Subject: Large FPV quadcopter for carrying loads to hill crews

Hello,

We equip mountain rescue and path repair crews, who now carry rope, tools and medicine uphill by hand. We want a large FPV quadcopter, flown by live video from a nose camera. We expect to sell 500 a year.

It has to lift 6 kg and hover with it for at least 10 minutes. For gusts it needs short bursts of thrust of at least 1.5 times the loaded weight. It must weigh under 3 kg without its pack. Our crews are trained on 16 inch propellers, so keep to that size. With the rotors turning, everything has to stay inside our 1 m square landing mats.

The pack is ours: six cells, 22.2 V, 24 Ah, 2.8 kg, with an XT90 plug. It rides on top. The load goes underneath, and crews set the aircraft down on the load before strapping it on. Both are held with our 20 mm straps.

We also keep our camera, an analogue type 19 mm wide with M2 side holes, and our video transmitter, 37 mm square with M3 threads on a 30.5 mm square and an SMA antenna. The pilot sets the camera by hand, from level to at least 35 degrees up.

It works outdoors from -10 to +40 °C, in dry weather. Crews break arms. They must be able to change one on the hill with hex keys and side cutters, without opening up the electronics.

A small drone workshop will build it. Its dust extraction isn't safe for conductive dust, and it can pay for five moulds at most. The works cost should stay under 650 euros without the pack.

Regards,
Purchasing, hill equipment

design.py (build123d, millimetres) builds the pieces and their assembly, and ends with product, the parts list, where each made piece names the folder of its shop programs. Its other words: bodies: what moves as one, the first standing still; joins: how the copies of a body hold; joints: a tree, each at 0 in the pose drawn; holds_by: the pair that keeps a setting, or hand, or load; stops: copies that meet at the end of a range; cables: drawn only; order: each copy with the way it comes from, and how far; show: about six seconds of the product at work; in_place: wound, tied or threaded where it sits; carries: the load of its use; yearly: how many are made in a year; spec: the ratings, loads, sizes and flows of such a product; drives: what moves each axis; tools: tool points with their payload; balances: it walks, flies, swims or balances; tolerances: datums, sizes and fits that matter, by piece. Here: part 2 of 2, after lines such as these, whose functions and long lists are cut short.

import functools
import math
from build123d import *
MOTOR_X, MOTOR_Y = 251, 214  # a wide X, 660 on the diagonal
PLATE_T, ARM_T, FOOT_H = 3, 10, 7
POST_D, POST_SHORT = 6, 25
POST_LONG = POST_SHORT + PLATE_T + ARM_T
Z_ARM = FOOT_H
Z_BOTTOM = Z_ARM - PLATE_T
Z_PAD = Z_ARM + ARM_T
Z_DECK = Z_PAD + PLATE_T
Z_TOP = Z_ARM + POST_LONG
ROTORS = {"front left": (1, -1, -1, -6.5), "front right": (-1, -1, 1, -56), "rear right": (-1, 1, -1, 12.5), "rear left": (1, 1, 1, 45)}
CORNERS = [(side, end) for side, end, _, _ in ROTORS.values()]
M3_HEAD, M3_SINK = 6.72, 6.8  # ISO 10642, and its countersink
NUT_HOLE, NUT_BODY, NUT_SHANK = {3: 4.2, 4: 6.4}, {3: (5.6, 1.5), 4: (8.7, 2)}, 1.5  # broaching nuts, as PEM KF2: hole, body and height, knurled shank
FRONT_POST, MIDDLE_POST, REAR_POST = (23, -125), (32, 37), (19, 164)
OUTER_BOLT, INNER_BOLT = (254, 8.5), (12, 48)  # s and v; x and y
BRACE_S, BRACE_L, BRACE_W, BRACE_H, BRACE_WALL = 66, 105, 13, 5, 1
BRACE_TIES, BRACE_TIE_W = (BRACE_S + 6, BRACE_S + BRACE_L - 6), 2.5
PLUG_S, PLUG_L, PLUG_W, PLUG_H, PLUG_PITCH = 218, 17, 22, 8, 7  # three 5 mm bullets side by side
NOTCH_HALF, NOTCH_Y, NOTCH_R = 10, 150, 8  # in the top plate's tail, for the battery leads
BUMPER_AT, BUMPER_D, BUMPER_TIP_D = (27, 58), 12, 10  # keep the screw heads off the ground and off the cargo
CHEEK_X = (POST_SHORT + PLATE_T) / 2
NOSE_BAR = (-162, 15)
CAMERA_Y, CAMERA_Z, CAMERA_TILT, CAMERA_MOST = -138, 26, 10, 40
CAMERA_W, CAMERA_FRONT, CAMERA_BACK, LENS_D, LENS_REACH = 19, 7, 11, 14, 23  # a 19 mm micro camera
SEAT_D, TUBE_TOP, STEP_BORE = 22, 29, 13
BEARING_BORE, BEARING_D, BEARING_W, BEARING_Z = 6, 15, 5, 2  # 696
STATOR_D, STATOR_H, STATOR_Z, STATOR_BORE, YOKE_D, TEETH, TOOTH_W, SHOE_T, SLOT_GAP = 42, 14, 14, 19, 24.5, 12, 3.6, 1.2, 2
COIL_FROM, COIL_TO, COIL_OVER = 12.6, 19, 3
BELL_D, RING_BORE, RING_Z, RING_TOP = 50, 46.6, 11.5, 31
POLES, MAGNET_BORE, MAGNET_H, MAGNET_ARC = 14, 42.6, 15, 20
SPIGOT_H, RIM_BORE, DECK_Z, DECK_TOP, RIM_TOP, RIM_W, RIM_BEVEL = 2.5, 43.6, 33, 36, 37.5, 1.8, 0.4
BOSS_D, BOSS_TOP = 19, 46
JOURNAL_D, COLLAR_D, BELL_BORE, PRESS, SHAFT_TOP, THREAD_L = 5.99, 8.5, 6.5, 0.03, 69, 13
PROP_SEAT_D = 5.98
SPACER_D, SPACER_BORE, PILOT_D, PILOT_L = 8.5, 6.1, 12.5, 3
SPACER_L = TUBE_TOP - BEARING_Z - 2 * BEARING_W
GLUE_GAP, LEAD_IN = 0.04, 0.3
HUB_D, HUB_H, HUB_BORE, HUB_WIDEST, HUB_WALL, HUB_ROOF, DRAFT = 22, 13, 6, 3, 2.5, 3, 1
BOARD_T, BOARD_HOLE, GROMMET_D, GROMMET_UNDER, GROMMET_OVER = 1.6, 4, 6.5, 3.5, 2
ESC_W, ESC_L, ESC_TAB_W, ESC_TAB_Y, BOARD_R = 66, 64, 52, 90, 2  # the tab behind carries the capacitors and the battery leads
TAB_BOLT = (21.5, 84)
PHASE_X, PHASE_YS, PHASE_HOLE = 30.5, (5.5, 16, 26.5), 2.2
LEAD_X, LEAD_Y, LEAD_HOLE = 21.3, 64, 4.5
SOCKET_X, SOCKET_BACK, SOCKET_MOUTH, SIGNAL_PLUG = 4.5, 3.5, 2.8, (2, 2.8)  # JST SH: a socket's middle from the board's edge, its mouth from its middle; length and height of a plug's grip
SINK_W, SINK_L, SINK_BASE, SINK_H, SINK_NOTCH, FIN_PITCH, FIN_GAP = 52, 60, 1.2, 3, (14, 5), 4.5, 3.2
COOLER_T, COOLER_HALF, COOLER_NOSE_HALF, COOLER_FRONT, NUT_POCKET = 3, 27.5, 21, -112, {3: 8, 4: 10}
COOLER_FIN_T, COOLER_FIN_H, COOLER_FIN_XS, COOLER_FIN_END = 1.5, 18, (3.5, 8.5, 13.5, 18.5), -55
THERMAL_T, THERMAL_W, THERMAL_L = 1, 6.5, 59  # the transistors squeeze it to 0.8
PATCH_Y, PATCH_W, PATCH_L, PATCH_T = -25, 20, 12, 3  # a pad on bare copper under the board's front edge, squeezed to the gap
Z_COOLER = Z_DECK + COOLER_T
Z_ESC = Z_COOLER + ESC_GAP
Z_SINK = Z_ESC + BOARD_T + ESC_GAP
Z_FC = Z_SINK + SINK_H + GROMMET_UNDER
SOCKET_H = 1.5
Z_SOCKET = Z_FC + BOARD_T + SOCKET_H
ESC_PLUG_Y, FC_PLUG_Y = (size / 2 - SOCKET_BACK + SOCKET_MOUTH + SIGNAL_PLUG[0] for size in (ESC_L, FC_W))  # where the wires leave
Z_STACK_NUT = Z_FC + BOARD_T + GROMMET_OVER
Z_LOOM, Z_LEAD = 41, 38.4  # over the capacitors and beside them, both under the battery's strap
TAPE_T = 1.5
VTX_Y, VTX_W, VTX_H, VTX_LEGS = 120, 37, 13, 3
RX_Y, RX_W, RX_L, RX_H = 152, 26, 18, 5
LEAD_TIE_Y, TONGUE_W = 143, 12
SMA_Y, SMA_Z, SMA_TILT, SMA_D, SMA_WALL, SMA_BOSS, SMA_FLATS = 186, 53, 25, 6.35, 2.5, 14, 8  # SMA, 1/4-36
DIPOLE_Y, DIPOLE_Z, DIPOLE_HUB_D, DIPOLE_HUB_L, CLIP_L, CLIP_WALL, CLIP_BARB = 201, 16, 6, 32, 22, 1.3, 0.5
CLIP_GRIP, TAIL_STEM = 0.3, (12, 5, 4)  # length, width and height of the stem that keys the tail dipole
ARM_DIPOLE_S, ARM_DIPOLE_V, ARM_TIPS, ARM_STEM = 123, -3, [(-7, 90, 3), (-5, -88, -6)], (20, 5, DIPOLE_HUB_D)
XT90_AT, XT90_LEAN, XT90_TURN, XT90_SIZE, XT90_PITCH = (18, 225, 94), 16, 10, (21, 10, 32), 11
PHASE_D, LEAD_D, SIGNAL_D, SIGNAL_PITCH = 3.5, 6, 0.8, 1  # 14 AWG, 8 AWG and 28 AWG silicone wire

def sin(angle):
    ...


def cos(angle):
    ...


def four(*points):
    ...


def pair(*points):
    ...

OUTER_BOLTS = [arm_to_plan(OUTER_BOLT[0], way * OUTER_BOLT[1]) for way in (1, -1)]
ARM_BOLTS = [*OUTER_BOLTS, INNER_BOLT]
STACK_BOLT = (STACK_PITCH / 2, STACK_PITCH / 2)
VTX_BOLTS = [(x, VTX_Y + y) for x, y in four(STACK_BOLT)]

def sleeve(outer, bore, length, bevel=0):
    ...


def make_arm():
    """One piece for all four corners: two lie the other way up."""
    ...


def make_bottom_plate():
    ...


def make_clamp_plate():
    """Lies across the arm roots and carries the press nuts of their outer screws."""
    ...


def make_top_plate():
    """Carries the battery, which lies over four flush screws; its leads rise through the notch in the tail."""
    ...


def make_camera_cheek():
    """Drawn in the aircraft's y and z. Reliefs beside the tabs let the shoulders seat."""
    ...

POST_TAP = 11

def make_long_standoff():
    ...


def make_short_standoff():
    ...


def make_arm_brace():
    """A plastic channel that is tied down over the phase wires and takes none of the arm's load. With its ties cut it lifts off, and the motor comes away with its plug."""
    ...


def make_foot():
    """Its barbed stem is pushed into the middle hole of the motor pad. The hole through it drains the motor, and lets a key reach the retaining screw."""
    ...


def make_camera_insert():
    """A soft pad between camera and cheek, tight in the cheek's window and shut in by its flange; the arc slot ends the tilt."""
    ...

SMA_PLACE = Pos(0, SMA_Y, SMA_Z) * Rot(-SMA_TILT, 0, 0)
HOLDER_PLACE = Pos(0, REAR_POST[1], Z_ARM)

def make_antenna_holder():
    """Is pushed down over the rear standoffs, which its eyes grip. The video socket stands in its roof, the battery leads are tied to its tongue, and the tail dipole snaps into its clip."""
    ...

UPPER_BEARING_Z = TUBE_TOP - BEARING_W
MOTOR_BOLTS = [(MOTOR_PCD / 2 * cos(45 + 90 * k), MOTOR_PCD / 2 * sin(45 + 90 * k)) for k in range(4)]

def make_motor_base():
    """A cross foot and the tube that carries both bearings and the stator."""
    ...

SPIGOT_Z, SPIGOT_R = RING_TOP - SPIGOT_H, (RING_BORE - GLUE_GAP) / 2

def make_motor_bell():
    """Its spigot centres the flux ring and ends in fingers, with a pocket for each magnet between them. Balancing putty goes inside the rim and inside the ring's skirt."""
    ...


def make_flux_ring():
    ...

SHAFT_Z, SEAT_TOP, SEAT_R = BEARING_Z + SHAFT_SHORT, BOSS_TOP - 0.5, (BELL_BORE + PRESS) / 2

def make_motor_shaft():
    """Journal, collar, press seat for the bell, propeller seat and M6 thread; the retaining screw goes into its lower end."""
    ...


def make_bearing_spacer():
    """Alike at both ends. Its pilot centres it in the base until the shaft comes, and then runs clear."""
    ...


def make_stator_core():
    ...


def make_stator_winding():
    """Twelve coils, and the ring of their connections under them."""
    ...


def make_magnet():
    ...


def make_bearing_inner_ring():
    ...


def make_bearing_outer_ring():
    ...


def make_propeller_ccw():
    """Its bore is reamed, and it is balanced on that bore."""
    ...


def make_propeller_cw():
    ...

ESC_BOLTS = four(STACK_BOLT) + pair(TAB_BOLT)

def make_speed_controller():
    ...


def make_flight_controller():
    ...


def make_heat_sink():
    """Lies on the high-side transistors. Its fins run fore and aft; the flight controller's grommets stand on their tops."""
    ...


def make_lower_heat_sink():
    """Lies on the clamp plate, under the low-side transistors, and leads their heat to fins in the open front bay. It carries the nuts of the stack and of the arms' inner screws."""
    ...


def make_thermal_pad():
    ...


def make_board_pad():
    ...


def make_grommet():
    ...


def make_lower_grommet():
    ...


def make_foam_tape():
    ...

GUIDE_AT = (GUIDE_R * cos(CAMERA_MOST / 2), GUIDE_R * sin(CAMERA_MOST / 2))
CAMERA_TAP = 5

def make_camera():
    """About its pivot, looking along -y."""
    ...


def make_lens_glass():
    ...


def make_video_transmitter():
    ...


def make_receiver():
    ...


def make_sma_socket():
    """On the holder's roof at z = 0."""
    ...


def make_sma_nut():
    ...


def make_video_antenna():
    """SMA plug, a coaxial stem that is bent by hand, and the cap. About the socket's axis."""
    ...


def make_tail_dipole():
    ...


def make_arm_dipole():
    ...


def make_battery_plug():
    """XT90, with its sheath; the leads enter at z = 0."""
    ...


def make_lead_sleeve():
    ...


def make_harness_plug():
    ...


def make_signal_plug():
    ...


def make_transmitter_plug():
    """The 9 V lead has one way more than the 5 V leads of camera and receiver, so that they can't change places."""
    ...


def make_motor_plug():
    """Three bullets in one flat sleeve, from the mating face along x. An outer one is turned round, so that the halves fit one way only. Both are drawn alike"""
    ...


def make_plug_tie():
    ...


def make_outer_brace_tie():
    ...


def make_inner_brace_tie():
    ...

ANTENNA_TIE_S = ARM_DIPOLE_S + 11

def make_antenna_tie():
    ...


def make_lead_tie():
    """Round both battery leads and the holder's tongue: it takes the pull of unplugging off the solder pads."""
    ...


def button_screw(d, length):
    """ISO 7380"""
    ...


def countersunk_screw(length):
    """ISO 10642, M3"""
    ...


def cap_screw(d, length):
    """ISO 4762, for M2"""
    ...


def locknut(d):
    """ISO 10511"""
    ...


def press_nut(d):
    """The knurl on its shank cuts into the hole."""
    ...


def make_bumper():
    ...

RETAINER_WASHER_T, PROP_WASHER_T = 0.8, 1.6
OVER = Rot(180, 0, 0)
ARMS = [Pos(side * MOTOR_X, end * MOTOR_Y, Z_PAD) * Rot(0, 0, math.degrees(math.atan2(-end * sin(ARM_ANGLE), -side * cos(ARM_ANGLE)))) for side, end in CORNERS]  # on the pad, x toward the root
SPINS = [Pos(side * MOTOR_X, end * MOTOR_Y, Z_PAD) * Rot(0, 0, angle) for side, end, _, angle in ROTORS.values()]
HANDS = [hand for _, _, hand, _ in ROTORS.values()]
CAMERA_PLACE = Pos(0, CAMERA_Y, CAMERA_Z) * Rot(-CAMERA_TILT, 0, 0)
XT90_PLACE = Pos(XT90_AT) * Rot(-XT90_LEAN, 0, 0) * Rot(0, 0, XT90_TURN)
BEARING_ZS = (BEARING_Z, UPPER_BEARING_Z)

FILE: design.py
HARNESS_ENDS = [(ESC_PLUG_Y, Z_ESC + BOARD_T + SOCKET_H), (FC_PLUG_Y, Z_FC - SOCKET_H)]


def up(z):
    return Pos(0, 0, z)


def sideways(x, y, z):
    """On a face that looks to the side where x lies; its own x runs aft."""
    return Plane((x, y, z), x_dir=(0, 1, 0), z_dir=(math.copysign(1, x), 0, 0)).location


if __name__ == "__main__":
    arm, brace, foot, cheek, insert = make_arm(), make_arm_brace(), make_foot(), make_camera_cheek(), make_camera_insert()
    long_post, short_post, thermal_pad, bumper = make_long_standoff(), make_short_standoff(), make_thermal_pad(), make_bumper()
    upper_grommet, lower_grommet, outer_tie, inner_tie = make_grommet(), make_lower_grommet(), make_outer_brace_tie(), make_inner_brace_tie()
    base, bell, ring, shaft, spacer = make_motor_base(), make_motor_bell(), make_flux_ring(), make_motor_shaft(), make_bearing_spacer()
    core, winding, magnet, inner_ring, outer_ring = make_stator_core(), make_stator_winding(), make_magnet(), make_bearing_inner_ring(), make_bearing_outer_ring()
    ccw, cw, plug, plug_tie, lead_sleeve = make_propeller_ccw(), make_propeller_cw(), make_motor_plug(), make_plug_tie(), make_lead_sleeve()
    m3x8, m3x14, m3x25, m3x40 = (button_screw(3, length) for length in (8, 14, 25, 40))
    m4x16, m4x20, m2x10, flush_m3x8 = button_screw(4, 16), button_screw(4, 20), cap_screw(2, 10), countersunk_screw(8)
    harness_plug, small_plug = make_harness_plug(), make_signal_plug()
    nut3, nut6, press3, press4 = locknut(3), locknut(6), press_nut(3), press_nut(4)
    washer3, washer6 = sleeve(9, 3.2, RETAINER_WASHER_T), sleeve(18, 6.4, PROP_WASHER_T)
    assembly = Compound(children=[
        up(Z_BOTTOM) * make_bottom_plate(),  # Bottom plate-1
        *[a * up(-ARM_T / 2) * (Rot() if side == end else OVER) * arm for a, (side, end) in zip(ARMS, CORNERS)],  # Arm
        up(Z_PAD) * make_clamp_plate(),  # Clamp plate-1
        up(Z_TOP) * make_top_plate(),  # Top plate-1
        up(Z_DECK) * make_lower_heat_sink(),  # Lower heat sink-1
        *[Pos(x, y, z) * press4 for places, z in ((OUTER_BOLTS, Z_DECK), ([INNER_BOLT], Z_DECK + NUT_SHANK)) for x, y in four(*places)],  # Arm press nut
        *[Pos(x, y, Z_DECK + NUT_SHANK) * press3 for x, y in ESC_BOLTS],  # Stack press nut
        *[Pos(x, y, Z_BOTTOM) * OVER * m4x20 for x, y in four(*ARM_BOLTS)],  # Arm screw
        *[Pos(x, y, Z_DECK) * OVER * m3x14 for x, y in pair(TAB_BOLT)],  # Tab screw
        *[Pos(x, y, Z_BOTTOM) * OVER * m3x40 for x, y in four(STACK_BOLT)],  # Stack screw
        *[Pos(x, y, Z_BOTTOM) * OVER * m3x25 for x, y in four(MIDDLE_POST)],  # Root screw
        *[Pos(x, y, Z_DECK) * short_post for x, y in four(MIDDLE_POST)],  # Short standoff
        *[Pos(x, y, Z_ARM) * long_post for x, y in pair(FRONT_POST, REAR_POST)],  # Long standoff
        *[Pos(x, y, Z_BOTTOM) * OVER * m3x8 for x, y in pair(FRONT_POST, REAR_POST) + VTX_BOLTS],  # Bottom screw
        *[Pos(x, y, Z_TOP + PLATE_T) * m3x8 for x, y in pair(FRONT_POST, REAR_POST)],  # Top screw
        *[Pos(x, y, Z_TOP + PLATE_T - (M3_SINK - M3_HEAD) / 2) * flush_m3x8 for x, y in four(MIDDLE_POST)],  # Flush screw
        *[Pos(x, y, Z_BOTTOM) * bumper for x, y in four(BUMPER_AT)],  # Belly bumper
        *[a * Pos(BRACE_S, 0, 0) * brace for a in ARMS],  # Arm brace
        *[a * Pos(BRACE_TIES[0], 0, 0) * outer_tie for a in ARMS],  # Outer brace tie
        *[a * Pos(BRACE_TIES[1], 0, 0) * inner_tie for a in ARMS],  # Inner brace tie
        *[a * up(-ARM_T) * foot for a in ARMS],  # Foot
        *[a * Pos(PLUG_S, 0, 0) * Rot(0, 0, turn) * plug for a in ARMS for turn in (180, 0)],  # Motor plug
        *[a * Pos(PLUG_S, 0, 0) * plug_tie for a in ARMS],  # Plug tie
        *[a * base for a in ARMS],  # Motor base
        *[a * Pos(x, y, -ARM_T) * OVER * m4x16 for a in ARMS for x, y in MOTOR_BOLTS],  # Motor screw
        *[a * up(STATOR_Z) * core for a in ARMS],  # Stator core
        *[a * up(STATOR_Z) * winding for a in ARMS],  # Stator winding
        *[a * up(z) * outer_ring for a in ARMS for z in BEARING_ZS],  # Bearing outer ring
        *[s * up(z) * inner_ring for s in SPINS for z in BEARING_ZS],  # Bearing inner ring
        *[s * up(BEARING_Z + BEARING_W) * spacer for s in SPINS],  # Bearing spacer
        *[s * shaft for s in SPINS],  # Motor shaft
        *[s * bell for s in SPINS],  # Motor bell
        *[s * up(RING_Z) * ring for s in SPINS],  # Flux ring
        *[s * Rot(0, 0, 360 / POLES * k) * up(SPIGOT_Z - MAGNET_H) * magnet for s in SPINS for k in range(POLES)],  # Rotor magnet
        *[s * up(BEARING_Z - RETAINER_WASHER_T) * washer3 for s in SPINS],  # Retaining washer
        *[s * up(BEARING_Z - RETAINER_WASHER_T) * OVER * m3x8 for s in SPINS],  # Retaining screw
        *[s * up(BOSS_TOP) * cw for s, hand in zip(SPINS, HANDS) if hand < 0],  # Propeller CW
        *[s * up(BOSS_TOP) * ccw for s, hand in zip(SPINS, HANDS) if hand > 0],  # Propeller CCW
        *[s * up(BOSS_TOP + HUB_H) * washer6 for s in SPINS],  # Shaft washer
        *[s * up(BOSS_TOP + HUB_H + PROP_WASHER_T) * nut6 for s in SPINS],  # Shaft locknut
        up(Z_ESC) * make_speed_controller(),  # Speed controller-1
        *[Pos(x, y, Z_ESC) * lower_grommet for x, y in ESC_BOLTS],  # Lower grommet
        *[Pos(x, y, Z_FC) * upper_grommet for x, y in four(STACK_BOLT)],  # Grommet
        *[Pos(x, y, z) * thermal_pad for half, z in ((SINK_W / 2, Z_SINK - THERMAL_T), (COOLER_HALF, Z_COOLER)) for x, y in pair((half - THERMAL_W / 2, 0))],  # Thermal pad
        Pos(0, PATCH_Y, Z_COOLER) * make_board_pad(),  # Board pad-1
        up(Z_SINK) * make_heat_sink(),  # Heat sink-1
        up(Z_FC) * make_flight_controller(),  # Flight controller-1
        *[Pos(x, y, z) * nut3 for places, z in ((four(STACK_BOLT), Z_STACK_NUT), (pair(TAB_BOLT), Z_SINK)) for x, y in places],  # Stack locknut
        Pos(0, RX_Y, Z_ARM) * make_foam_tape(),  # Foam tape-1
        Pos(0, RX_Y, Z_ARM + TAPE_T) * make_receiver(),  # Receiver-1
        Pos(0, VTX_Y, Z_ARM) * make_video_transmitter(),  # Video transmitter-1
        *[Plane.YZ.offset(side * CHEEK_X).location * cheek for side in (1, -1)],  # Camera cheek
        sideways(-POST_SHORT / 2, *NOSE_BAR) * OVER * short_post,  # Short standoff-5
        *[sideways(side * (CHEEK_X + PLATE_T / 2), *NOSE_BAR) * m3x8 for side in (1, -1)],  # Nose screw
        *[sideways(side * CAMERA_W / 2, CAMERA_Y, CAMERA_Z) * insert for side in (1, -1)],  # Camera insert
        CAMERA_PLACE * make_camera(),  # Camera-1
        CAMERA_PLACE * Plane.XZ.offset(LENS_REACH - 1).location * make_lens_glass(),  # Lens glass-1
        *[CAMERA_PLACE * sideways(side * (CHEEK_X + PLATE_T / 2), y, z) * m2x10 for side in (1, -1) for y, z in ((0, 0), GUIDE_AT)],  # Camera screw
        HOLDER_PLACE * make_antenna_holder(),  # Antenna holder-1
        SMA_PLACE * make_sma_socket(),  # SMA socket-1
        SMA_PLACE * make_sma_nut(),  # SMA nut-1
        SMA_PLACE * make_video_antenna(),  # Video antenna-1
        Pos(0, DIPOLE_Y, DIPOLE_Z) * make_tail_dipole(),  # Tail antenna-1
        ARMS[3] * Pos(ARM_DIPOLE_S, ARM_DIPOLE_V, BRACE_H + DIPOLE_HUB_D / 2) * Rot(0, 0, 180) * make_arm_dipole(),  # Arm antenna-1
        ARMS[3] * Pos(ANTENNA_TIE_S, 0, 0) * make_antenna_tie(),  # Antenna tie-1
        XT90_PLACE * make_battery_plug(),  # Battery plug-1
        *[XT90_PLACE * Pos(x, y, -10) * lead_sleeve for x, y in pair((XT90_PITCH / 2, 0))],  # Lead sleeve
        Pos(0, LEAD_TIE_Y, Z_LEAD) * Rot(0, 0, 90) * make_lead_tie(),  # Lead tie-1
        *[Pos(0, -y, z) * Rot(0, 0, 180) * harness_plug for y, z in HARNESS_ENDS],  # Harness plug
        *[Pos(x, end * FC_PLUG_Y, Z_SOCKET) * Rot(0, 0, 90 - 90 * end) * small_plug for x, end in ((0, -1), (SOCKET_X, 1))],  # Signal plug
        Pos(-SOCKET_X, FC_PLUG_Y, Z_SOCKET) * make_transmitter_plug(),  # Transmitter plug-1
    ])

# ---- Product


def copies(name, first, last=None):
    return [f"{name}-{k}" for k in range(first, (last or first) + 1)]


def share(name, rotor, each=1):
    """The copies of a piece that belong to rotor 0 to 3."""
    return copies(name, rotor * each + 1, (rotor + 1) * each)


def spot(place, point, way=None):
    """A point of a cable on the frame, given about a place."""
    at = (place * Pos(point)).position
    return ["frame", list(at), *([list((place * Pos(Vector(point) + Vector(way))).position - at)] if way else [])]


def cable(d, finish, *points):
    return {"d": d, "finish": finish, "through": [p if isinstance(p, list) else spot(Pos(), *p) for p in points]}


def loom(colours, *points, across=None):
    """Signal wires side by side, one for each pin of a JST SH plug."""
    middle = cable(SIGNAL_D, None, *points)["through"]
    beside = lambda way, k: Vector(across or (way[1], -way[0], 0)).normalized() * SIGNAL_PITCH * (k - (len(colours) - 1) / 2)
    return [cable(SIGNAL_D, f"{colour} plastic", *([body, list(Vector(at) + beside(way, k)), way] for body, at, way in middle)) for k, colour in enumerate(colours)]


def over_the_tab(x):
    """From a socket at the flight controller's rear edge, over the capacitors."""
    return [((x, FC_PLUG_Y, Z_SOCKET), (0, 1, 0)), ((x, ESC_L / 2 + 2, Z_LOOM), (0, 1, 0)), ((x, ESC_TAB_Y - 2, Z_LOOM), (0, 1, 0))]


def phase_wires(rotor):
    """Winding to plug under the brace, and plug to the pads: there the three lie one above the other, inside the standoff."""
    place, (side, end), r = ARMS[rotor], CORNERS[rotor], PHASE_D / 2
    plan = lambda x, y, z, way: ((side * x, end * y, z), (side * way[0], end * way[1], way[2]))
    wires = []
    for k in (-1, 0, 1):
        v, pin, level, pad = k * PHASE_D, k * PLUG_PITCH * side * end, Z_ESC + BOARD_T + r + (1 - k) * (PHASE_D + 0.2), PHASE_YS[k + 1]
        wires.append(cable(PHASE_D, "black silicone", spot(place, (15, v, STATOR_Z - COIL_OVER - 1), (1, 0, -0.6)), spot(place, (42, v, r + 0.1), (1, 0, 0)), spot(place, (BRACE_S, v, r + 0.1), (1, 0, 0)),
                           spot(place, (BRACE_S + BRACE_L + 2, v, r + 0.1), (1, 0, 0)), spot(place, (PLUG_S - PLUG_L, k * PLUG_PITCH, PLUG_H / 2), (1, 0, 0))))
        wires.append(cable(PHASE_D, "black silicone", spot(place, (PLUG_S + PLUG_L, pin, PLUG_H / 2 + 0.5), (1, 0, 0.1)), spot(place, (OUTER_BOLT[0], pin * 0.65, 8.2 - k), (1, 0, 0.25)),
                           plan(26.6, MIDDLE_POST[1] + 2, level + 1, (0, -1, 0.1)), *([plan(PHASE_X, PHASE_YS[2] - 2, level + 0.3, (0.1, -1, 0))] if k < 0 else []),
                           plan(PHASE_X, pad, Z_ESC + BOARD_T + r, (0.3 * (k > 0), -1, -0.6 * math.sqrt(1 - k)))))
    return wires


def battery_lead(side, finish, *rise):
    """From its pad along the capacitors, under the holder's tongue and up through the fairlead."""
    tied = side * (LEAD_D / 2 + 0.1)
    return cable(LEAD_D, finish, ((side * LEAD_X, LEAD_Y - 2, Z_ESC + BOARD_T + LEAD_D / 2), (0, 1, 0.6)), ((side * LEAD_X, ESC_TAB_Y - 2, Z_LEAD), (0, 1, 0)), ((tied, LEAD_TIE_Y - 4, Z_LEAD), (0, 1, 0)),
                 ((tied, NOTCH_Y - 1, Z_LEAD), (0, 1, 0)), *rise, spot(XT90_PLACE, (side * XT90_PITCH / 2, 0, -11), (0, 0, 1)), spot(XT90_PLACE, (side * XT90_PITCH / 2, 0, 0), (0, 0, 1)))


PROPELLERS = ["Propeller CW-1", "Propeller CCW-1", "Propeller CW-2", "Propeller CCW-2"]
PRESS_NUTS = {"Clamp plate-1": copies("Arm press nut", 1, 8), "Lower heat sink-1": copies("Arm press nut", 9, 12) + copies("Stack press nut", 1, 6)}
LOWER_PADS = copies("Thermal pad", 3, 4) + ["Board pad-1"]
ABOVE, BELOW = [0, 0, 1], [0, 0, -1]


def put(names, way=ABOVE, travel=60):
    return {"put": [names] if isinstance(names, str) else names, "from": list(way), "travel": travel}


def motor_steps(k):
    """Once its glue has set, the rotor is balanced in two planes to G6.3 at 7000 rpm (0.9 g mm), with epoxy putty; only then does it go into its bearings."""
    lower, upper = zip(share("Bearing outer ring", k, 2), share("Bearing inner ring", k, 2))
    return [{"group": f"rotor {k + 1}", "steps": [{"put": share("Motor bell", k)}, put(share("Motor shaft", k), BELOW), put(share("Flux ring", k), BELOW), put(share("Rotor magnet", k, POLES), BELOW)]},
            {"group": f"motor {k + 1}", "steps": [{"put": share("Motor base", k)}, put(list(lower), BELOW, 20), put(share("Bearing spacer", k)), put(list(upper)),
                                                 put(share("Stator core", k) + share("Stator winding", k)), put(f"@rotor {k + 1}"),
                                                 put(share("Retaining washer", k), BELOW, 20), put(share("Retaining screw", k), BELOW, 20)]},
            put(f"@motor {k + 1}"), put(share("Motor screw", k, 4), BELOW, 30)]


def made(folder, material, finish, **more):
    return {"folder": folder, "material": material, "finish": finish, **more}


def bought(name, material, finish, grams, **more):
    return {"bought": name, "material": material, "finish": finish, "grams": grams, **more}


def screw(name):
    return {"bought": name, "finish": "blackened steel"}


def thread(d, pitch, start, end, male=False):
    return {"male": male, "d": d, "pitch": pitch, "from": list(start), "to": list(end)}


def broaching_nut(d, pitch, grams):
    return bought(f"broaching press nut M{d} with knurled shank, for a {NUT_HOLE[d]} hole", "stainless steel 303", "stainless steel", grams, threads=[thread(d, pitch, (0, 0, NUT_BODY[d][1]), (0, 0, -NUT_SHANK))])


def post_threads(length):
    return [thread(3, 0.5, (0, 0, 0), (0, 0, POST_TAP)), thread(3, 0.5, (0, 0, length), (0, 0, length - POST_TAP))]


LAMINATE = "phenolic laminate"
CARBON, BLACK, ANODISED = "#1c1c1e plastic", "black plastic", "black anodised"
STATOR = "wound stator of a 4214 brushless motor, 12 slots, 660 rpm/V, 25 V 80 A, sensorless, speed from back EMF"
CAMERA = "analogue FPV camera 19 mm, 1/2.8 inch, 1500 TVL, 5 V 0.6 W"
XT90 = "XT90 battery plug 90 A, 180 A peak, with sleeves"
SHOULDER_R = (BEARING_D + STEP_BORE) / 4
SMA_AXIS = [0, sin(SMA_TILT), cos(SMA_TILT)]

product = {
    "name": "16 inch FPV quadcopter",
    "yearly": 500,
    "pieces": {
        "Arm": made("arm", LAMINATE, CARBON),
        "Bottom plate": made("bottom_plate", LAMINATE, CARBON),
        "Clamp plate": made("clamp_plate", LAMINATE, CARBON),
        "Top plate": made("top_plate", LAMINATE, CARBON),
        "Camera cheek": made("camera_cheek", LAMINATE, CARBON),
        "Arm brace": made("arm_brace", "PC", "#2a2a2c plastic"),
        "Long standoff": made("long_standoff", "aluminium 6061-T6", ANODISED, threads=post_threads(POST_LONG)),
        "Short standoff": made("short_standoff", "aluminium 6061-T6", ANODISED, threads=post_threads(POST_SHORT)),
        "Foot": made("foot", "TPU", "black rubber"),
        "Camera insert": made("camera_insert", "TPU", "black rubber"),
        "Antenna holder": made("antenna_holder", "PA12", BLACK),
        "Motor base": made("motor_base", "aluminium 6061-T6", ANODISED),
        "Motor bell": made("motor_bell", "aluminium 7075-T6", ANODISED),
        "Flux ring": made("flux_ring", "mild steel S235", "black paint"),
        "Motor shaft": made("motor_shaft", "stainless steel 420", "stainless steel"),
        "Bearing spacer": made("bearing_spacer", "stainless steel 303", "stainless steel"),
        "Propeller CW": made("propeller_cw", "PA6-GF30", "#232325 plastic"),
        "Propeller CCW": made("propeller_ccw", "PA6-GF30", "#232325 plastic"),
        "Speed controller": made("speed_controller", "FR4", BLACK),
        "Flight controller": made("flight_controller", "FR4", BLACK),
        "Heat sink": made("heat_sink", "aluminium 6061-T6", ANODISED),
        "Lower heat sink": made("lower_heat_sink", "aluminium 6063-T6", ANODISED),
        "Stator core": bought(STATOR, "electrical steel M270-35A", "dark grey paint", 62),
        "Stator winding": bought(STATOR, "copper", "copper", 48),
        "Rotor magnet": bought("arc magnet N45SH 15 x 8 x 2", "neodymium", "nickel", 1.7),
        "Bearing outer ring": {"bought": "BEARING 696"},
        "Bearing inner ring": {"bought": "BEARING 696"},
        "Retaining washer": bought("wide washer ISO 7093 M3", "stainless steel 304", "stainless steel", 0.35),
        "Retaining screw": screw("ISO7380 M3x8 thread lock"),
        "Shaft washer": bought("wide washer ISO 7093 M6", "mild steel S235", "blackened steel", 2.8),
        "Shaft locknut": screw("ISO10511 M6"),
        "Motor screw": screw("ISO7380 M4x16 thread lock"),
        "Arm screw": screw("ISO7380 M4x20 thread lock"),
        "Root screw": screw("ISO7380 M3x25 thread lock"),
        "Stack screw": bought("button head screw M3 x 40, fully threaded, thread lock", "alloy steel 42CrMo4", "blackened steel", 2, threads=[thread(3, 0.5, (0, 0, -40), (0, 0, 0), True)]),
        "Bottom screw": screw("ISO7380 M3x8 thread lock"),
        "Top screw": screw("ISO7380 M3x8 thread lock"),
        "Flush screw": screw("ISO10642 M3x8 thread lock"),
        "Tab screw": screw("ISO7380 M3x14 thread lock"),
        "Nose screw": screw("ISO7380 M3x8 thread lock"),
        "Camera screw": screw("ISO4762 M2x10 nylon patch"),
        "Arm press nut": broaching_nut(4, 0.7, 0.9),
        "Stack press nut": broaching_nut(3, 0.5, 0.3),
        "Stack locknut": {"bought": "ISO10511 M3"},
        "Grommet": bought("silicone damping grommet M3 for a 4 mm hole", "silicone", "dark grey rubber", 0.2),
        "Lower grommet": bought("silicone damping grommet M3 for a 4 mm hole, with even flanges", "silicone", "dark grey rubber", 0.2),
        "Thermal pad": bought("silicone thermal pad 1 mm, 6 W/mK, self-adhesive", "silicone", "grey rubber", 1.2),
        "Board pad": bought("soft silicone thermal pad 3 mm, 6 W/mK, self-adhesive", "silicone", "grey rubber", 2.2),
        "Belly bumper": {"bought": "FOOT 12x4"},
        "Foam tape": bought("double-sided foam tape 12 x 1.5", "foam", "black rubber", 0.2),
        "Camera": bought(CAMERA, "ABS", BLACK, 8, threads=[thread(2, 0.4, (side * CAMERA_W / 2, y, z), (side * (CAMERA_W / 2 - CAMERA_TAP), y, z)) for side in (1, -1) for y, z in ((0, 0), GUIDE_AT)]),
        "Lens glass": bought(CAMERA, "glass", "#20242c plastic", 0.2),
        "Video transmitter": bought("analogue video transmitter 5.8 GHz, 2 W out, 9 V 8 W in", "aluminium", ANODISED, 24, threads=[thread(3, 0.5, (x, y, 0), (x, y, 7)) for x, y in four(STACK_BOLT)]),
        "Receiver": bought("radio control receiver with telemetry and two antenna sockets, sleeved, 5 V 0.5 W", "PVC", BLACK, 4),
        "SMA socket": bought("SMA bulkhead socket on a coaxial pigtail", "brass", "brass", 4, threads=[thread(SMA_D, 0.706, (0, 0, 8), (0, 0, -1), True)]),
        "SMA nut": bought("SMA bulkhead nut 1/4-36", "brass", "brass", 0.4, threads=[thread(SMA_D, 0.706, (0, 0, 0), (0, 0, 2))]),
        "Video antenna": bought("circularly polarised video antenna 5.8 GHz, SMA, 160 mm stem", "ABS", BLACK, 14, threads=[thread(SMA_D, 0.706, (0, 0, 4), (0, 0, 8))]),
        "Tail antenna": bought("T dipole receiver antenna, 320 mm", "PVC", BLACK, 5),
        "Arm antenna": bought("T dipole receiver antenna, 180 mm", "PVC", BLACK, 4),
        "Battery plug": bought(XT90, "PA6", "#e2ae3a plastic", 9),
        "Lead sleeve": bought(XT90, "PVC", BLACK, 0.2),
        "Motor plug": bought("three-pole plug and socket of 5 mm gold bullets in a sleeve, 80 A lasting, 120 A peak", "PA6", BLACK, 6),
        "Plug tie": bought("cable tie 3.6 x 150", "PA6", BLACK, 0.5),
        "Outer brace tie": bought("cable tie 2.5 x 100", "PA6", BLACK, 0.3),
        "Inner brace tie": bought("cable tie 2.5 x 100", "PA6", BLACK, 0.3),
        "Harness plug": bought("JST SH plug, 8 ways, 1 A", "PA6", "white plastic", 0.1),
        "Signal plug": bought("JST SH plug, 4 ways, 1 A", "PA6", "white plastic", 0.05),
        "Transmitter plug": bought("JST SH plug, 5 ways, 1 A", "PA6", "white plastic", 0.06),
        "Lead tie": bought("cable tie 3.6 x 100", "PA6", BLACK, 0.4),
        "Antenna tie": bought("cable tie 3.6 x 100", "PA6", BLACK, 0.4),
    },
    # At their limits the fits and positions that centre rotor and stator take 0.14 of the air gap's 0.3, and the two glued seats keep 0.04 to 0.09 of play.
    "tolerances": {
        "Motor base": {"general": "ISO 2768-fH", "datums": [[SHOULDER_R, 0, UPPER_BEARING_Z], [0, 0, UPPER_BEARING_Z + 1]],
                       "features": [*({"at": [0, 0, z + BEARING_W / 2], "size": "H6", "position": 0.02, "ra": 0.8} for z in BEARING_ZS), {"at": [SHOULDER_R, 0, BEARING_Z + BEARING_W], "place": 0.02},
                                    {"at": [(STATOR_BORE - GLUE_GAP) / 2, 0, STATOR_Z + STATOR_H / 2], "size": "h7", "position": 0.02}]},
        # spacer and shoulders together stay within the bearings' end play, so the retaining screw never loads the balls
        "Bearing spacer": {"general": "ISO 2768-fH", "datums": [[SPACER_D / 2 - 0.5, 0, 0]], "features": [{"at": [SPACER_D / 2 - 0.5, 0, SPACER_L], "place": 0.02}, {"at": [0, 0, SPACER_L / 2], "size": "H11"}]},
        "Motor shaft": {"general": "ISO 2768-fH", "datums": [[COLLAR_D / 2 - 0.5, 0, TUBE_TOP], [JOURNAL_D / 2, 0, STATOR_Z]],
                        "features": [{"at": [JOURNAL_D / 2, 0, STATOR_Z], "size": "h5", "ra": 0.4}, {"at": [SEAT_R, 0, RIM_TOP], "size": "h5", "position": 0.01, "ra": 0.4},
                                     {"at": [PROP_SEAT_D / 2, 0, BOSS_TOP + HUB_H / 2], "size": "h6", "position": 0.01}]},
        "Motor bell": {"general": "ISO 2768-fH", "datums": [[BELL_BORE / 2 + 1, 0, DECK_Z], [0, 0, RIM_TOP]],
                       "features": [{"at": [0, 0, RIM_TOP], "size": "H6", "ra": 0.8}, {"at": [SPIGOT_R, 0, RING_TOP - SPIGOT_H / 2], "size": "h7", "position": 0.02},
                                    {"at": [(BELL_D + RING_BORE) / 4, 0, RING_TOP], "place": 0.02}]},
        "Flux ring": {"general": "ISO 2768-fH", "datums": [[(BELL_D + RING_BORE) / 4, 0, RING_TOP - RING_Z], [RING_BORE / 2, 0, MAGNET_H / 2]],
                      "features": [{"at": [RING_BORE / 2, 0, MAGNET_H / 2], "size": "H7"}, {"at": [BELL_D / 2, 0, MAGNET_H / 2], "size": "h9", "position": 0.03}]},
        **{name: {"datums": [[HUB_BORE / 2 + 1, 0, 0], [0, 0, HUB_H / 2]], "features": [{"at": [0, 0, HUB_H / 2], "size": "H8"}]} for name in ("Propeller CW", "Propeller CCW")},
    },
    "bodies": {
        "frame": ["Bottom plate-1"],
        **{f"{name} rotor": [PROPELLERS[k], *share("Rotor magnet", k, POLES), *share("Bearing inner ring", k, 2),
                             *(share(piece, k)[0] for piece in ("Motor bell", "Flux ring", "Motor shaft", "Bearing spacer", "Retaining washer", "Retaining screw", "Shaft washer", "Shaft locknut"))]
           for k, name in enumerate(ROTORS)},
        "camera": ["Camera-1", "Lens glass-1", *copies("Camera screw", 1, 4)],
    },
    "joins": [
        *([nut, plate, "press"] for plate, nuts in PRESS_NUTS.items() for nut in nuts),
        *([f"{a}-{k + 1}", f"{b}-{k + 1}", how] for k in range(4) for a, b, how in (
            ("Foot", "Arm", "press"), ("Plug tie", "Arm", "tie"), ("Stator core", "Motor base", "glue"), ("Motor shaft", "Motor bell", "press"), ("Flux ring", "Motor bell", "glue"))),
        *([f"{tie} brace tie-{k}", f"{piece}-{k}", "tie"] for k in range(1, 5) for tie in ("Outer", "Inner") for piece in ("Arm", "Arm brace")),
        *([half, f"Plug tie-{k + 1}", "tie"] for k in range(4) for half in share("Motor plug", k, 2)),
        *([ring, f"Motor base-{k + 1}", "press"] for k in range(4) for ring in share("Bearing outer ring", k, 2)),
        *([magnet, f"Flux ring-{k + 1}", "glue"] for k in range(4) for magnet in share("Rotor magnet", k, POLES)),
        *([pad, "Heat sink-1", "glue"] for pad in copies("Thermal pad", 1, 2)),
        *([pad, "Lower heat sink-1", "glue"] for pad in LOWER_PADS),
        *([bumper, "Bottom plate-1", "glue"] for bumper in copies("Belly bumper", 1, 4)),
        ["Lead tie-1", "Antenna holder-1", "tie"], ["Foam tape-1", "Bottom plate-1", "glue"], ["Receiver-1", "Foam tape-1", "glue"],
        *(["Antenna holder-1", post, "press"] for post in copies("Long standoff", 3, 4)),
        *([f"Camera insert-{k}", f"Camera cheek-{k}", "press"] for k in (1, 2)),
        ["Tail antenna-1", "Antenna holder-1", "snap"], ["Antenna tie-1", "Arm-4", "tie"], ["Antenna tie-1", "Arm antenna-1", "tie"],
    ],
    "joints": [
        *({"name": f"{name} rotor", "type": "hinge", "on": "frame", "moves": f"{name} rotor", "at": [side * MOTOR_X, end * MOTOR_Y, Z_PAD + STATOR_Z], "axis": ABOVE} for name, (side, end, _, _) in ROTORS.items()),
        {"name": "camera tilt", "type": "hinge", "on": "frame", "moves": "camera", "at": [0, CAMERA_Y, CAMERA_Z], "axis": [-1, 0, 0], "range": [-CAMERA_TILT, CAMERA_MOST - CAMERA_TILT],
         "holds_by": ["Camera screw-1", "Camera insert-1"]},
    ],
    "stops": [{"joint": "camera tilt", "at": at, "between": ["Camera screw-2", "Camera insert-1"]} for at in (-CAMERA_TILT, CAMERA_MOST - CAMERA_TILT)],
    # 0.0145 N m/A: 55 A rated, and 80 A peak, at which each bridge cuts its own pulses short. A hover with battery and payload (11 kg) asks 0.7 N m at 5400 rpm.
    # In still air the limit is reached at 7000 rpm, with 45 N of thrust; only in fast flight does a rotor run up to 8000 rpm. All but the motor's constant are estimates.
    "drives": [{"joint": f"{name} rotor", "by": [f"Stator core-{k + 1}", f"Flux ring-{k + 1}"], "rated": 0.8, "peak": 1.15, "speed": 48000} for k, name in enumerate(ROTORS)],
    "tools": [{"on": "Bottom plate-1", "at": [0, 0, Z_BOTTOM], "payload_kg": 6}],
    "balances": True,
    "carries": [{"on": ["Top plate-1"], "newtons": 28}],  # the battery

    # Rails. Pack, 22.2 V (25.2 V full), 85 A in loaded hover and 180 A at most, which the flight controller holds by the sum of the four shunts: XT90 and two 8 AWG leads.
    # The pack, with its straps and grip pad, is not part of the product. As on every such aircraft, its line has no fuse.
    # Twelve hybrid capacitors on the speed controller share the ripple of loaded hover, 48 A rms: 4 A and 0.2 W each, against a rating of 4.6 A at 125 C.
    # Each motor: one of four bridges, with its own shunt and 80 A limit; 55 A and 80 A are 45 A and 65 A rms in each of three 14 AWG wires and 5 mm bullets.
    # Heat of the speed controller in loaded hover (48 A a bridge, 0.77 mOhm a switch when hot): 14 W conduction, 10 W switching, 8 W in shunts, copper, capacitors and logic.
    # Board and both sinks, 380 cm2 in air that the rotors stir (30 W/m2K), shed 0.7 W/K after the drop along the lower sink: at 40 C they reach 86 C, and 97 C with the 40 W of rated current.
    # The transistors run 5 K hotter and bear 175 C; capacitors bear 125 C, processors 105 C. No processor takes power off for heat: when its own sensor reads 95 C, the flight controller warns the pilot by the receiver's telemetry.
    # No brakes or encoders: speed is read from the back EMF. The firmware of both boards, which sets these limits, is not part of the design.
    # The eight-way harness takes the pack's voltage (0.5 A, fused), the current reading and telemetry to the flight controller, and four motor signals back.
    # The flight controller makes 5 V (camera and receiver, 0.2 A, by their cables), 9 V (video transmitter, 0.9 A, by its cable) and 3.3 V (processor, gyroscope, barometer, memory).
    # There is no stop button: the radio's arming switch or the loss of its link stops the motors, and the XT90 isolates them.
    "cables": [
        *(wire for k in range(4) for wire in phase_wires(k)),
        battery_lead(-1, "red silicone", ((-2.6, 166, 48), (0.15, 1, 1.2)), ((10, 194, 63), (0.25, 1, 0.15))),
        battery_lead(1, "black silicone", ((4, 166, 48), (0.2, 1, 1.2)), ((20, 193, 62.5), (0.3, 1, 0.12))),
        *loom(["red", "black", *["white"] * 6], ((0, -ESC_PLUG_Y, HARNESS_ENDS[0][1]), (0, -1, 0)), ((0, -ESC_PLUG_Y - 3.3, Z_SINK + 2.8), (0, 0, 1)), ((0, -ESC_PLUG_Y, HARNESS_ENDS[1][1]), (0, 1, 0)),
              ((0, -FC_PLUG_Y, HARNESS_ENDS[1][1]), (0, 1, 0)), across=(1, 0, 0)),  # harness: flat, so that pin 1 of the speed controller meets pin 8 of the flight controller
        *loom(["black"] * 4, ((0, -FC_PLUG_Y, Z_SOCKET), (0, -1, 0)), ((0, COOLER_FIN_END, 34), (0, -1, -0.1)), ((0, COOLER_FRONT, 27), (0, -1, -0.1)),
              ["camera", *spot(CAMERA_PLACE, (0, CAMERA_BACK, 0), (0, -1, 0))[1:]]),  # camera
        *loom(["black", "black", "black", "red"], *over_the_tab(SOCKET_X), ((6, VTX_Y - 6, 26), (0, 1, -0.3)), ((7, RX_Y - 8, 22), (0, 1, -0.4)),
              ((7, RX_Y, Z_ARM + TAPE_T + RX_H), (0, 0.1, -1)), across=(1, 0, 0)),  # receiver
        *loom(["black", "#d8d2c4", "black", "black", "#d8d2c4"], *over_the_tab(-SOCKET_X), ((-9, 106, 30), (-0.7, 1, -0.6)), ((-25, 122, 24), (-0.3, 0.6, -0.6)),
              ((-VTX_W / 2, VTX_Y + 8, Z_ARM + 6), (1, 0, 0))),  # video transmitter
        cable(2, "black plastic", ((0, VTX_Y + VTX_W / 2, Z_ARM + 9), (0, 1, 0)), ((0, 165, 22), (0, 1, 0.8)), spot(SMA_PLACE, (0, 0, -SMA_WALL - 8), (0, 0, 1))),  # pigtail
        cable(1.2, "black plastic", ((4, RX_Y + RX_L / 2, 11), (0, 1, 0)), ((0, DIPOLE_Y - TAIL_STEM[0], DIPOLE_Z), (0, 1, 0))),  # coax of the tail antenna
        cable(1.2, "black plastic", ((RX_W / 2, RX_Y - 2, 11), (1, 0, 0)), ((21.5, VTX_Y + 18, 11), (0, -1, 0)), ((22.5, VTX_Y - 10, 12), (0.1, -1, 0)),
              spot(ARMS[3], (236, -21, 1), (-1, 0.1, 0.3)), spot(ARMS[3], (200, -13.5, 6), (-1, 0.1, 0.1)),
              spot(ARMS[3], (165, ARM_DIPOLE_V, BRACE_H + 2), (-1, 0, 0)), spot(ARMS[3], (ARM_DIPOLE_S + ARM_STEM[0], ARM_DIPOLE_V, BRACE_H + DIPOLE_HUB_D / 2), (-1, 0, 0))),  # coax of the arm antenna
    ],
    # wires are soldered as their pieces go in: phases and battery leads after the speed controller, the battery plug once its leads are through the fairlead
    "order": [
        {"put": ["Bottom plate-1"]},
        *(put(name) for name in copies("Arm", 1, 4)),
        {"group": "clamp", "steps": [{"put": ["Clamp plate-1"]}, put(PRESS_NUTS["Clamp plate-1"], travel=10)]},
        put("@clamp"),
        {"group": "lower sink", "steps": [{"put": ["Lower heat sink-1"]}, put(PRESS_NUTS["Lower heat sink-1"], travel=10), put(copies("Tab screw", 1, 2), BELOW, 20), put(LOWER_PADS, travel=10)]},
        put("@lower sink"),
        put(copies("Arm screw", 1, 12) + copies("Stack screw", 1, 4), BELOW),
        put(copies("Short standoff", 1, 4) + copies("Long standoff", 1, 4)),
        put(copies("Root screw", 1, 4) + copies("Bottom screw", 1, 4), BELOW),
        *(step for k in range(4) for step in motor_steps(k)),
        put(copies("Foot", 1, 4) + copies("Belly bumper", 1, 4), BELOW, 20),
        put("Foam tape-1"),
        {"group": "speed controller", "steps": [{"put": ["Speed controller-1"]}, put(copies("Lower grommet", 1, 6), BELOW, 15)]},
        put("@speed controller"),
        {"group": "sink", "steps": [{"put": ["Heat sink-1"]}, put(copies("Thermal pad", 1, 2), BELOW, 10)]},
        put("@sink"),
        *(put(half) for half in copies("Motor plug", 1, 8)),
        {"put": copies("Plug tie", 1, 4), "in_place": "tied"},
        put(copies("Arm brace", 1, 4)),
        {"put": copies("Outer brace tie", 1, 4) + copies("Inner brace tie", 1, 4), "in_place": "tied"},
        {"group": "flight controller", "steps": [{"put": ["Flight controller-1"]}, put(copies("Grommet", 1, 4), BELOW, 15)]},
        put("@flight controller"),
        put(copies("Stack locknut", 1, 6)),
        put(["Receiver-1", "Video transmitter-1"]),
        put(copies("Bottom screw", 5, 8), BELOW, 20),
        {"group": "nose", "steps": [{"put": ["Camera-1", "Lens glass-1"]},
                                    *(step for k, side in enumerate((1, -1)) for step in (put(share("Camera insert", k), (side, 0, 0), 20), put(share("Camera screw", k, 2), (side, 0, 0), 20),
                                                                                         put(share("Camera cheek", k), (side, 0, 0), 20))),
                                    put("Short standoff-5", (0, -1, -1), 30), put("Nose screw-1", (1, 0, 0), 20), put("Nose screw-2", (-1, 0, 0), 20)]},
        put("@nose"),
        {"group": "tail", "steps": [{"put": ["Antenna holder-1"]}, put("SMA socket-1", [-c for c in SMA_AXIS]), put("SMA nut-1", SMA_AXIS, 20)]},
        put("@tail"),
        put("Tail antenna-1", (0, 1, 0), 20),
        put("Arm antenna-1"),
        {"put": ["Antenna tie-1"], "in_place": "tied"},
        put(["Battery plug-1", *copies("Lead sleeve", 1, 2)]),
        {"put": ["Lead tie-1"], "in_place": "tied"},
        put(copies("Harness plug", 1, 2) + ["Signal plug-1"], (0, -1, 0), 10),
        put(["Signal plug-2", "Transmitter plug-1"], (0, 1, 0), 8),
        put("Top plate-1"),
        put(copies("Top screw", 1, 4) + copies("Flush screw", 1, 4), travel=20),
        put("Video antenna-1", SMA_AXIS, 20),
        put(PROPELLERS),  # each balanced to G6.3 (0.5 g mm) by sanding the backs of its heavy blades
        put(copies("Shaft washer", 1, 4), travel=20),
        put(copies("Shaft locknut", 1, 4), travel=20),
    ],
    "show": [
        {"move": {"camera tilt": CAMERA_MOST - CAMERA_TILT}, "seconds": 1},
        {"move": {f"{name} rotor": 360 * hand for name, (_, _, hand, _) in ROTORS.items()}, "seconds": 1.5},
        {"move": {f"{name} rotor": 2520 * hand for name, (_, _, hand, _) in ROTORS.items()}, "seconds": 3, "steady": True},
        {"move": {"camera tilt": 0}, "seconds": 0.8},
    ],
    "spec": {"grams": 2200, "volts": 22.2, "celsius": [-10, 40], "use": "outdoor", "rpm": 5400,
             "loads": [{"on": f"Motor base-{k + 1}", "newtons": 45, "way": ABOVE} for k in range(4)]},
}
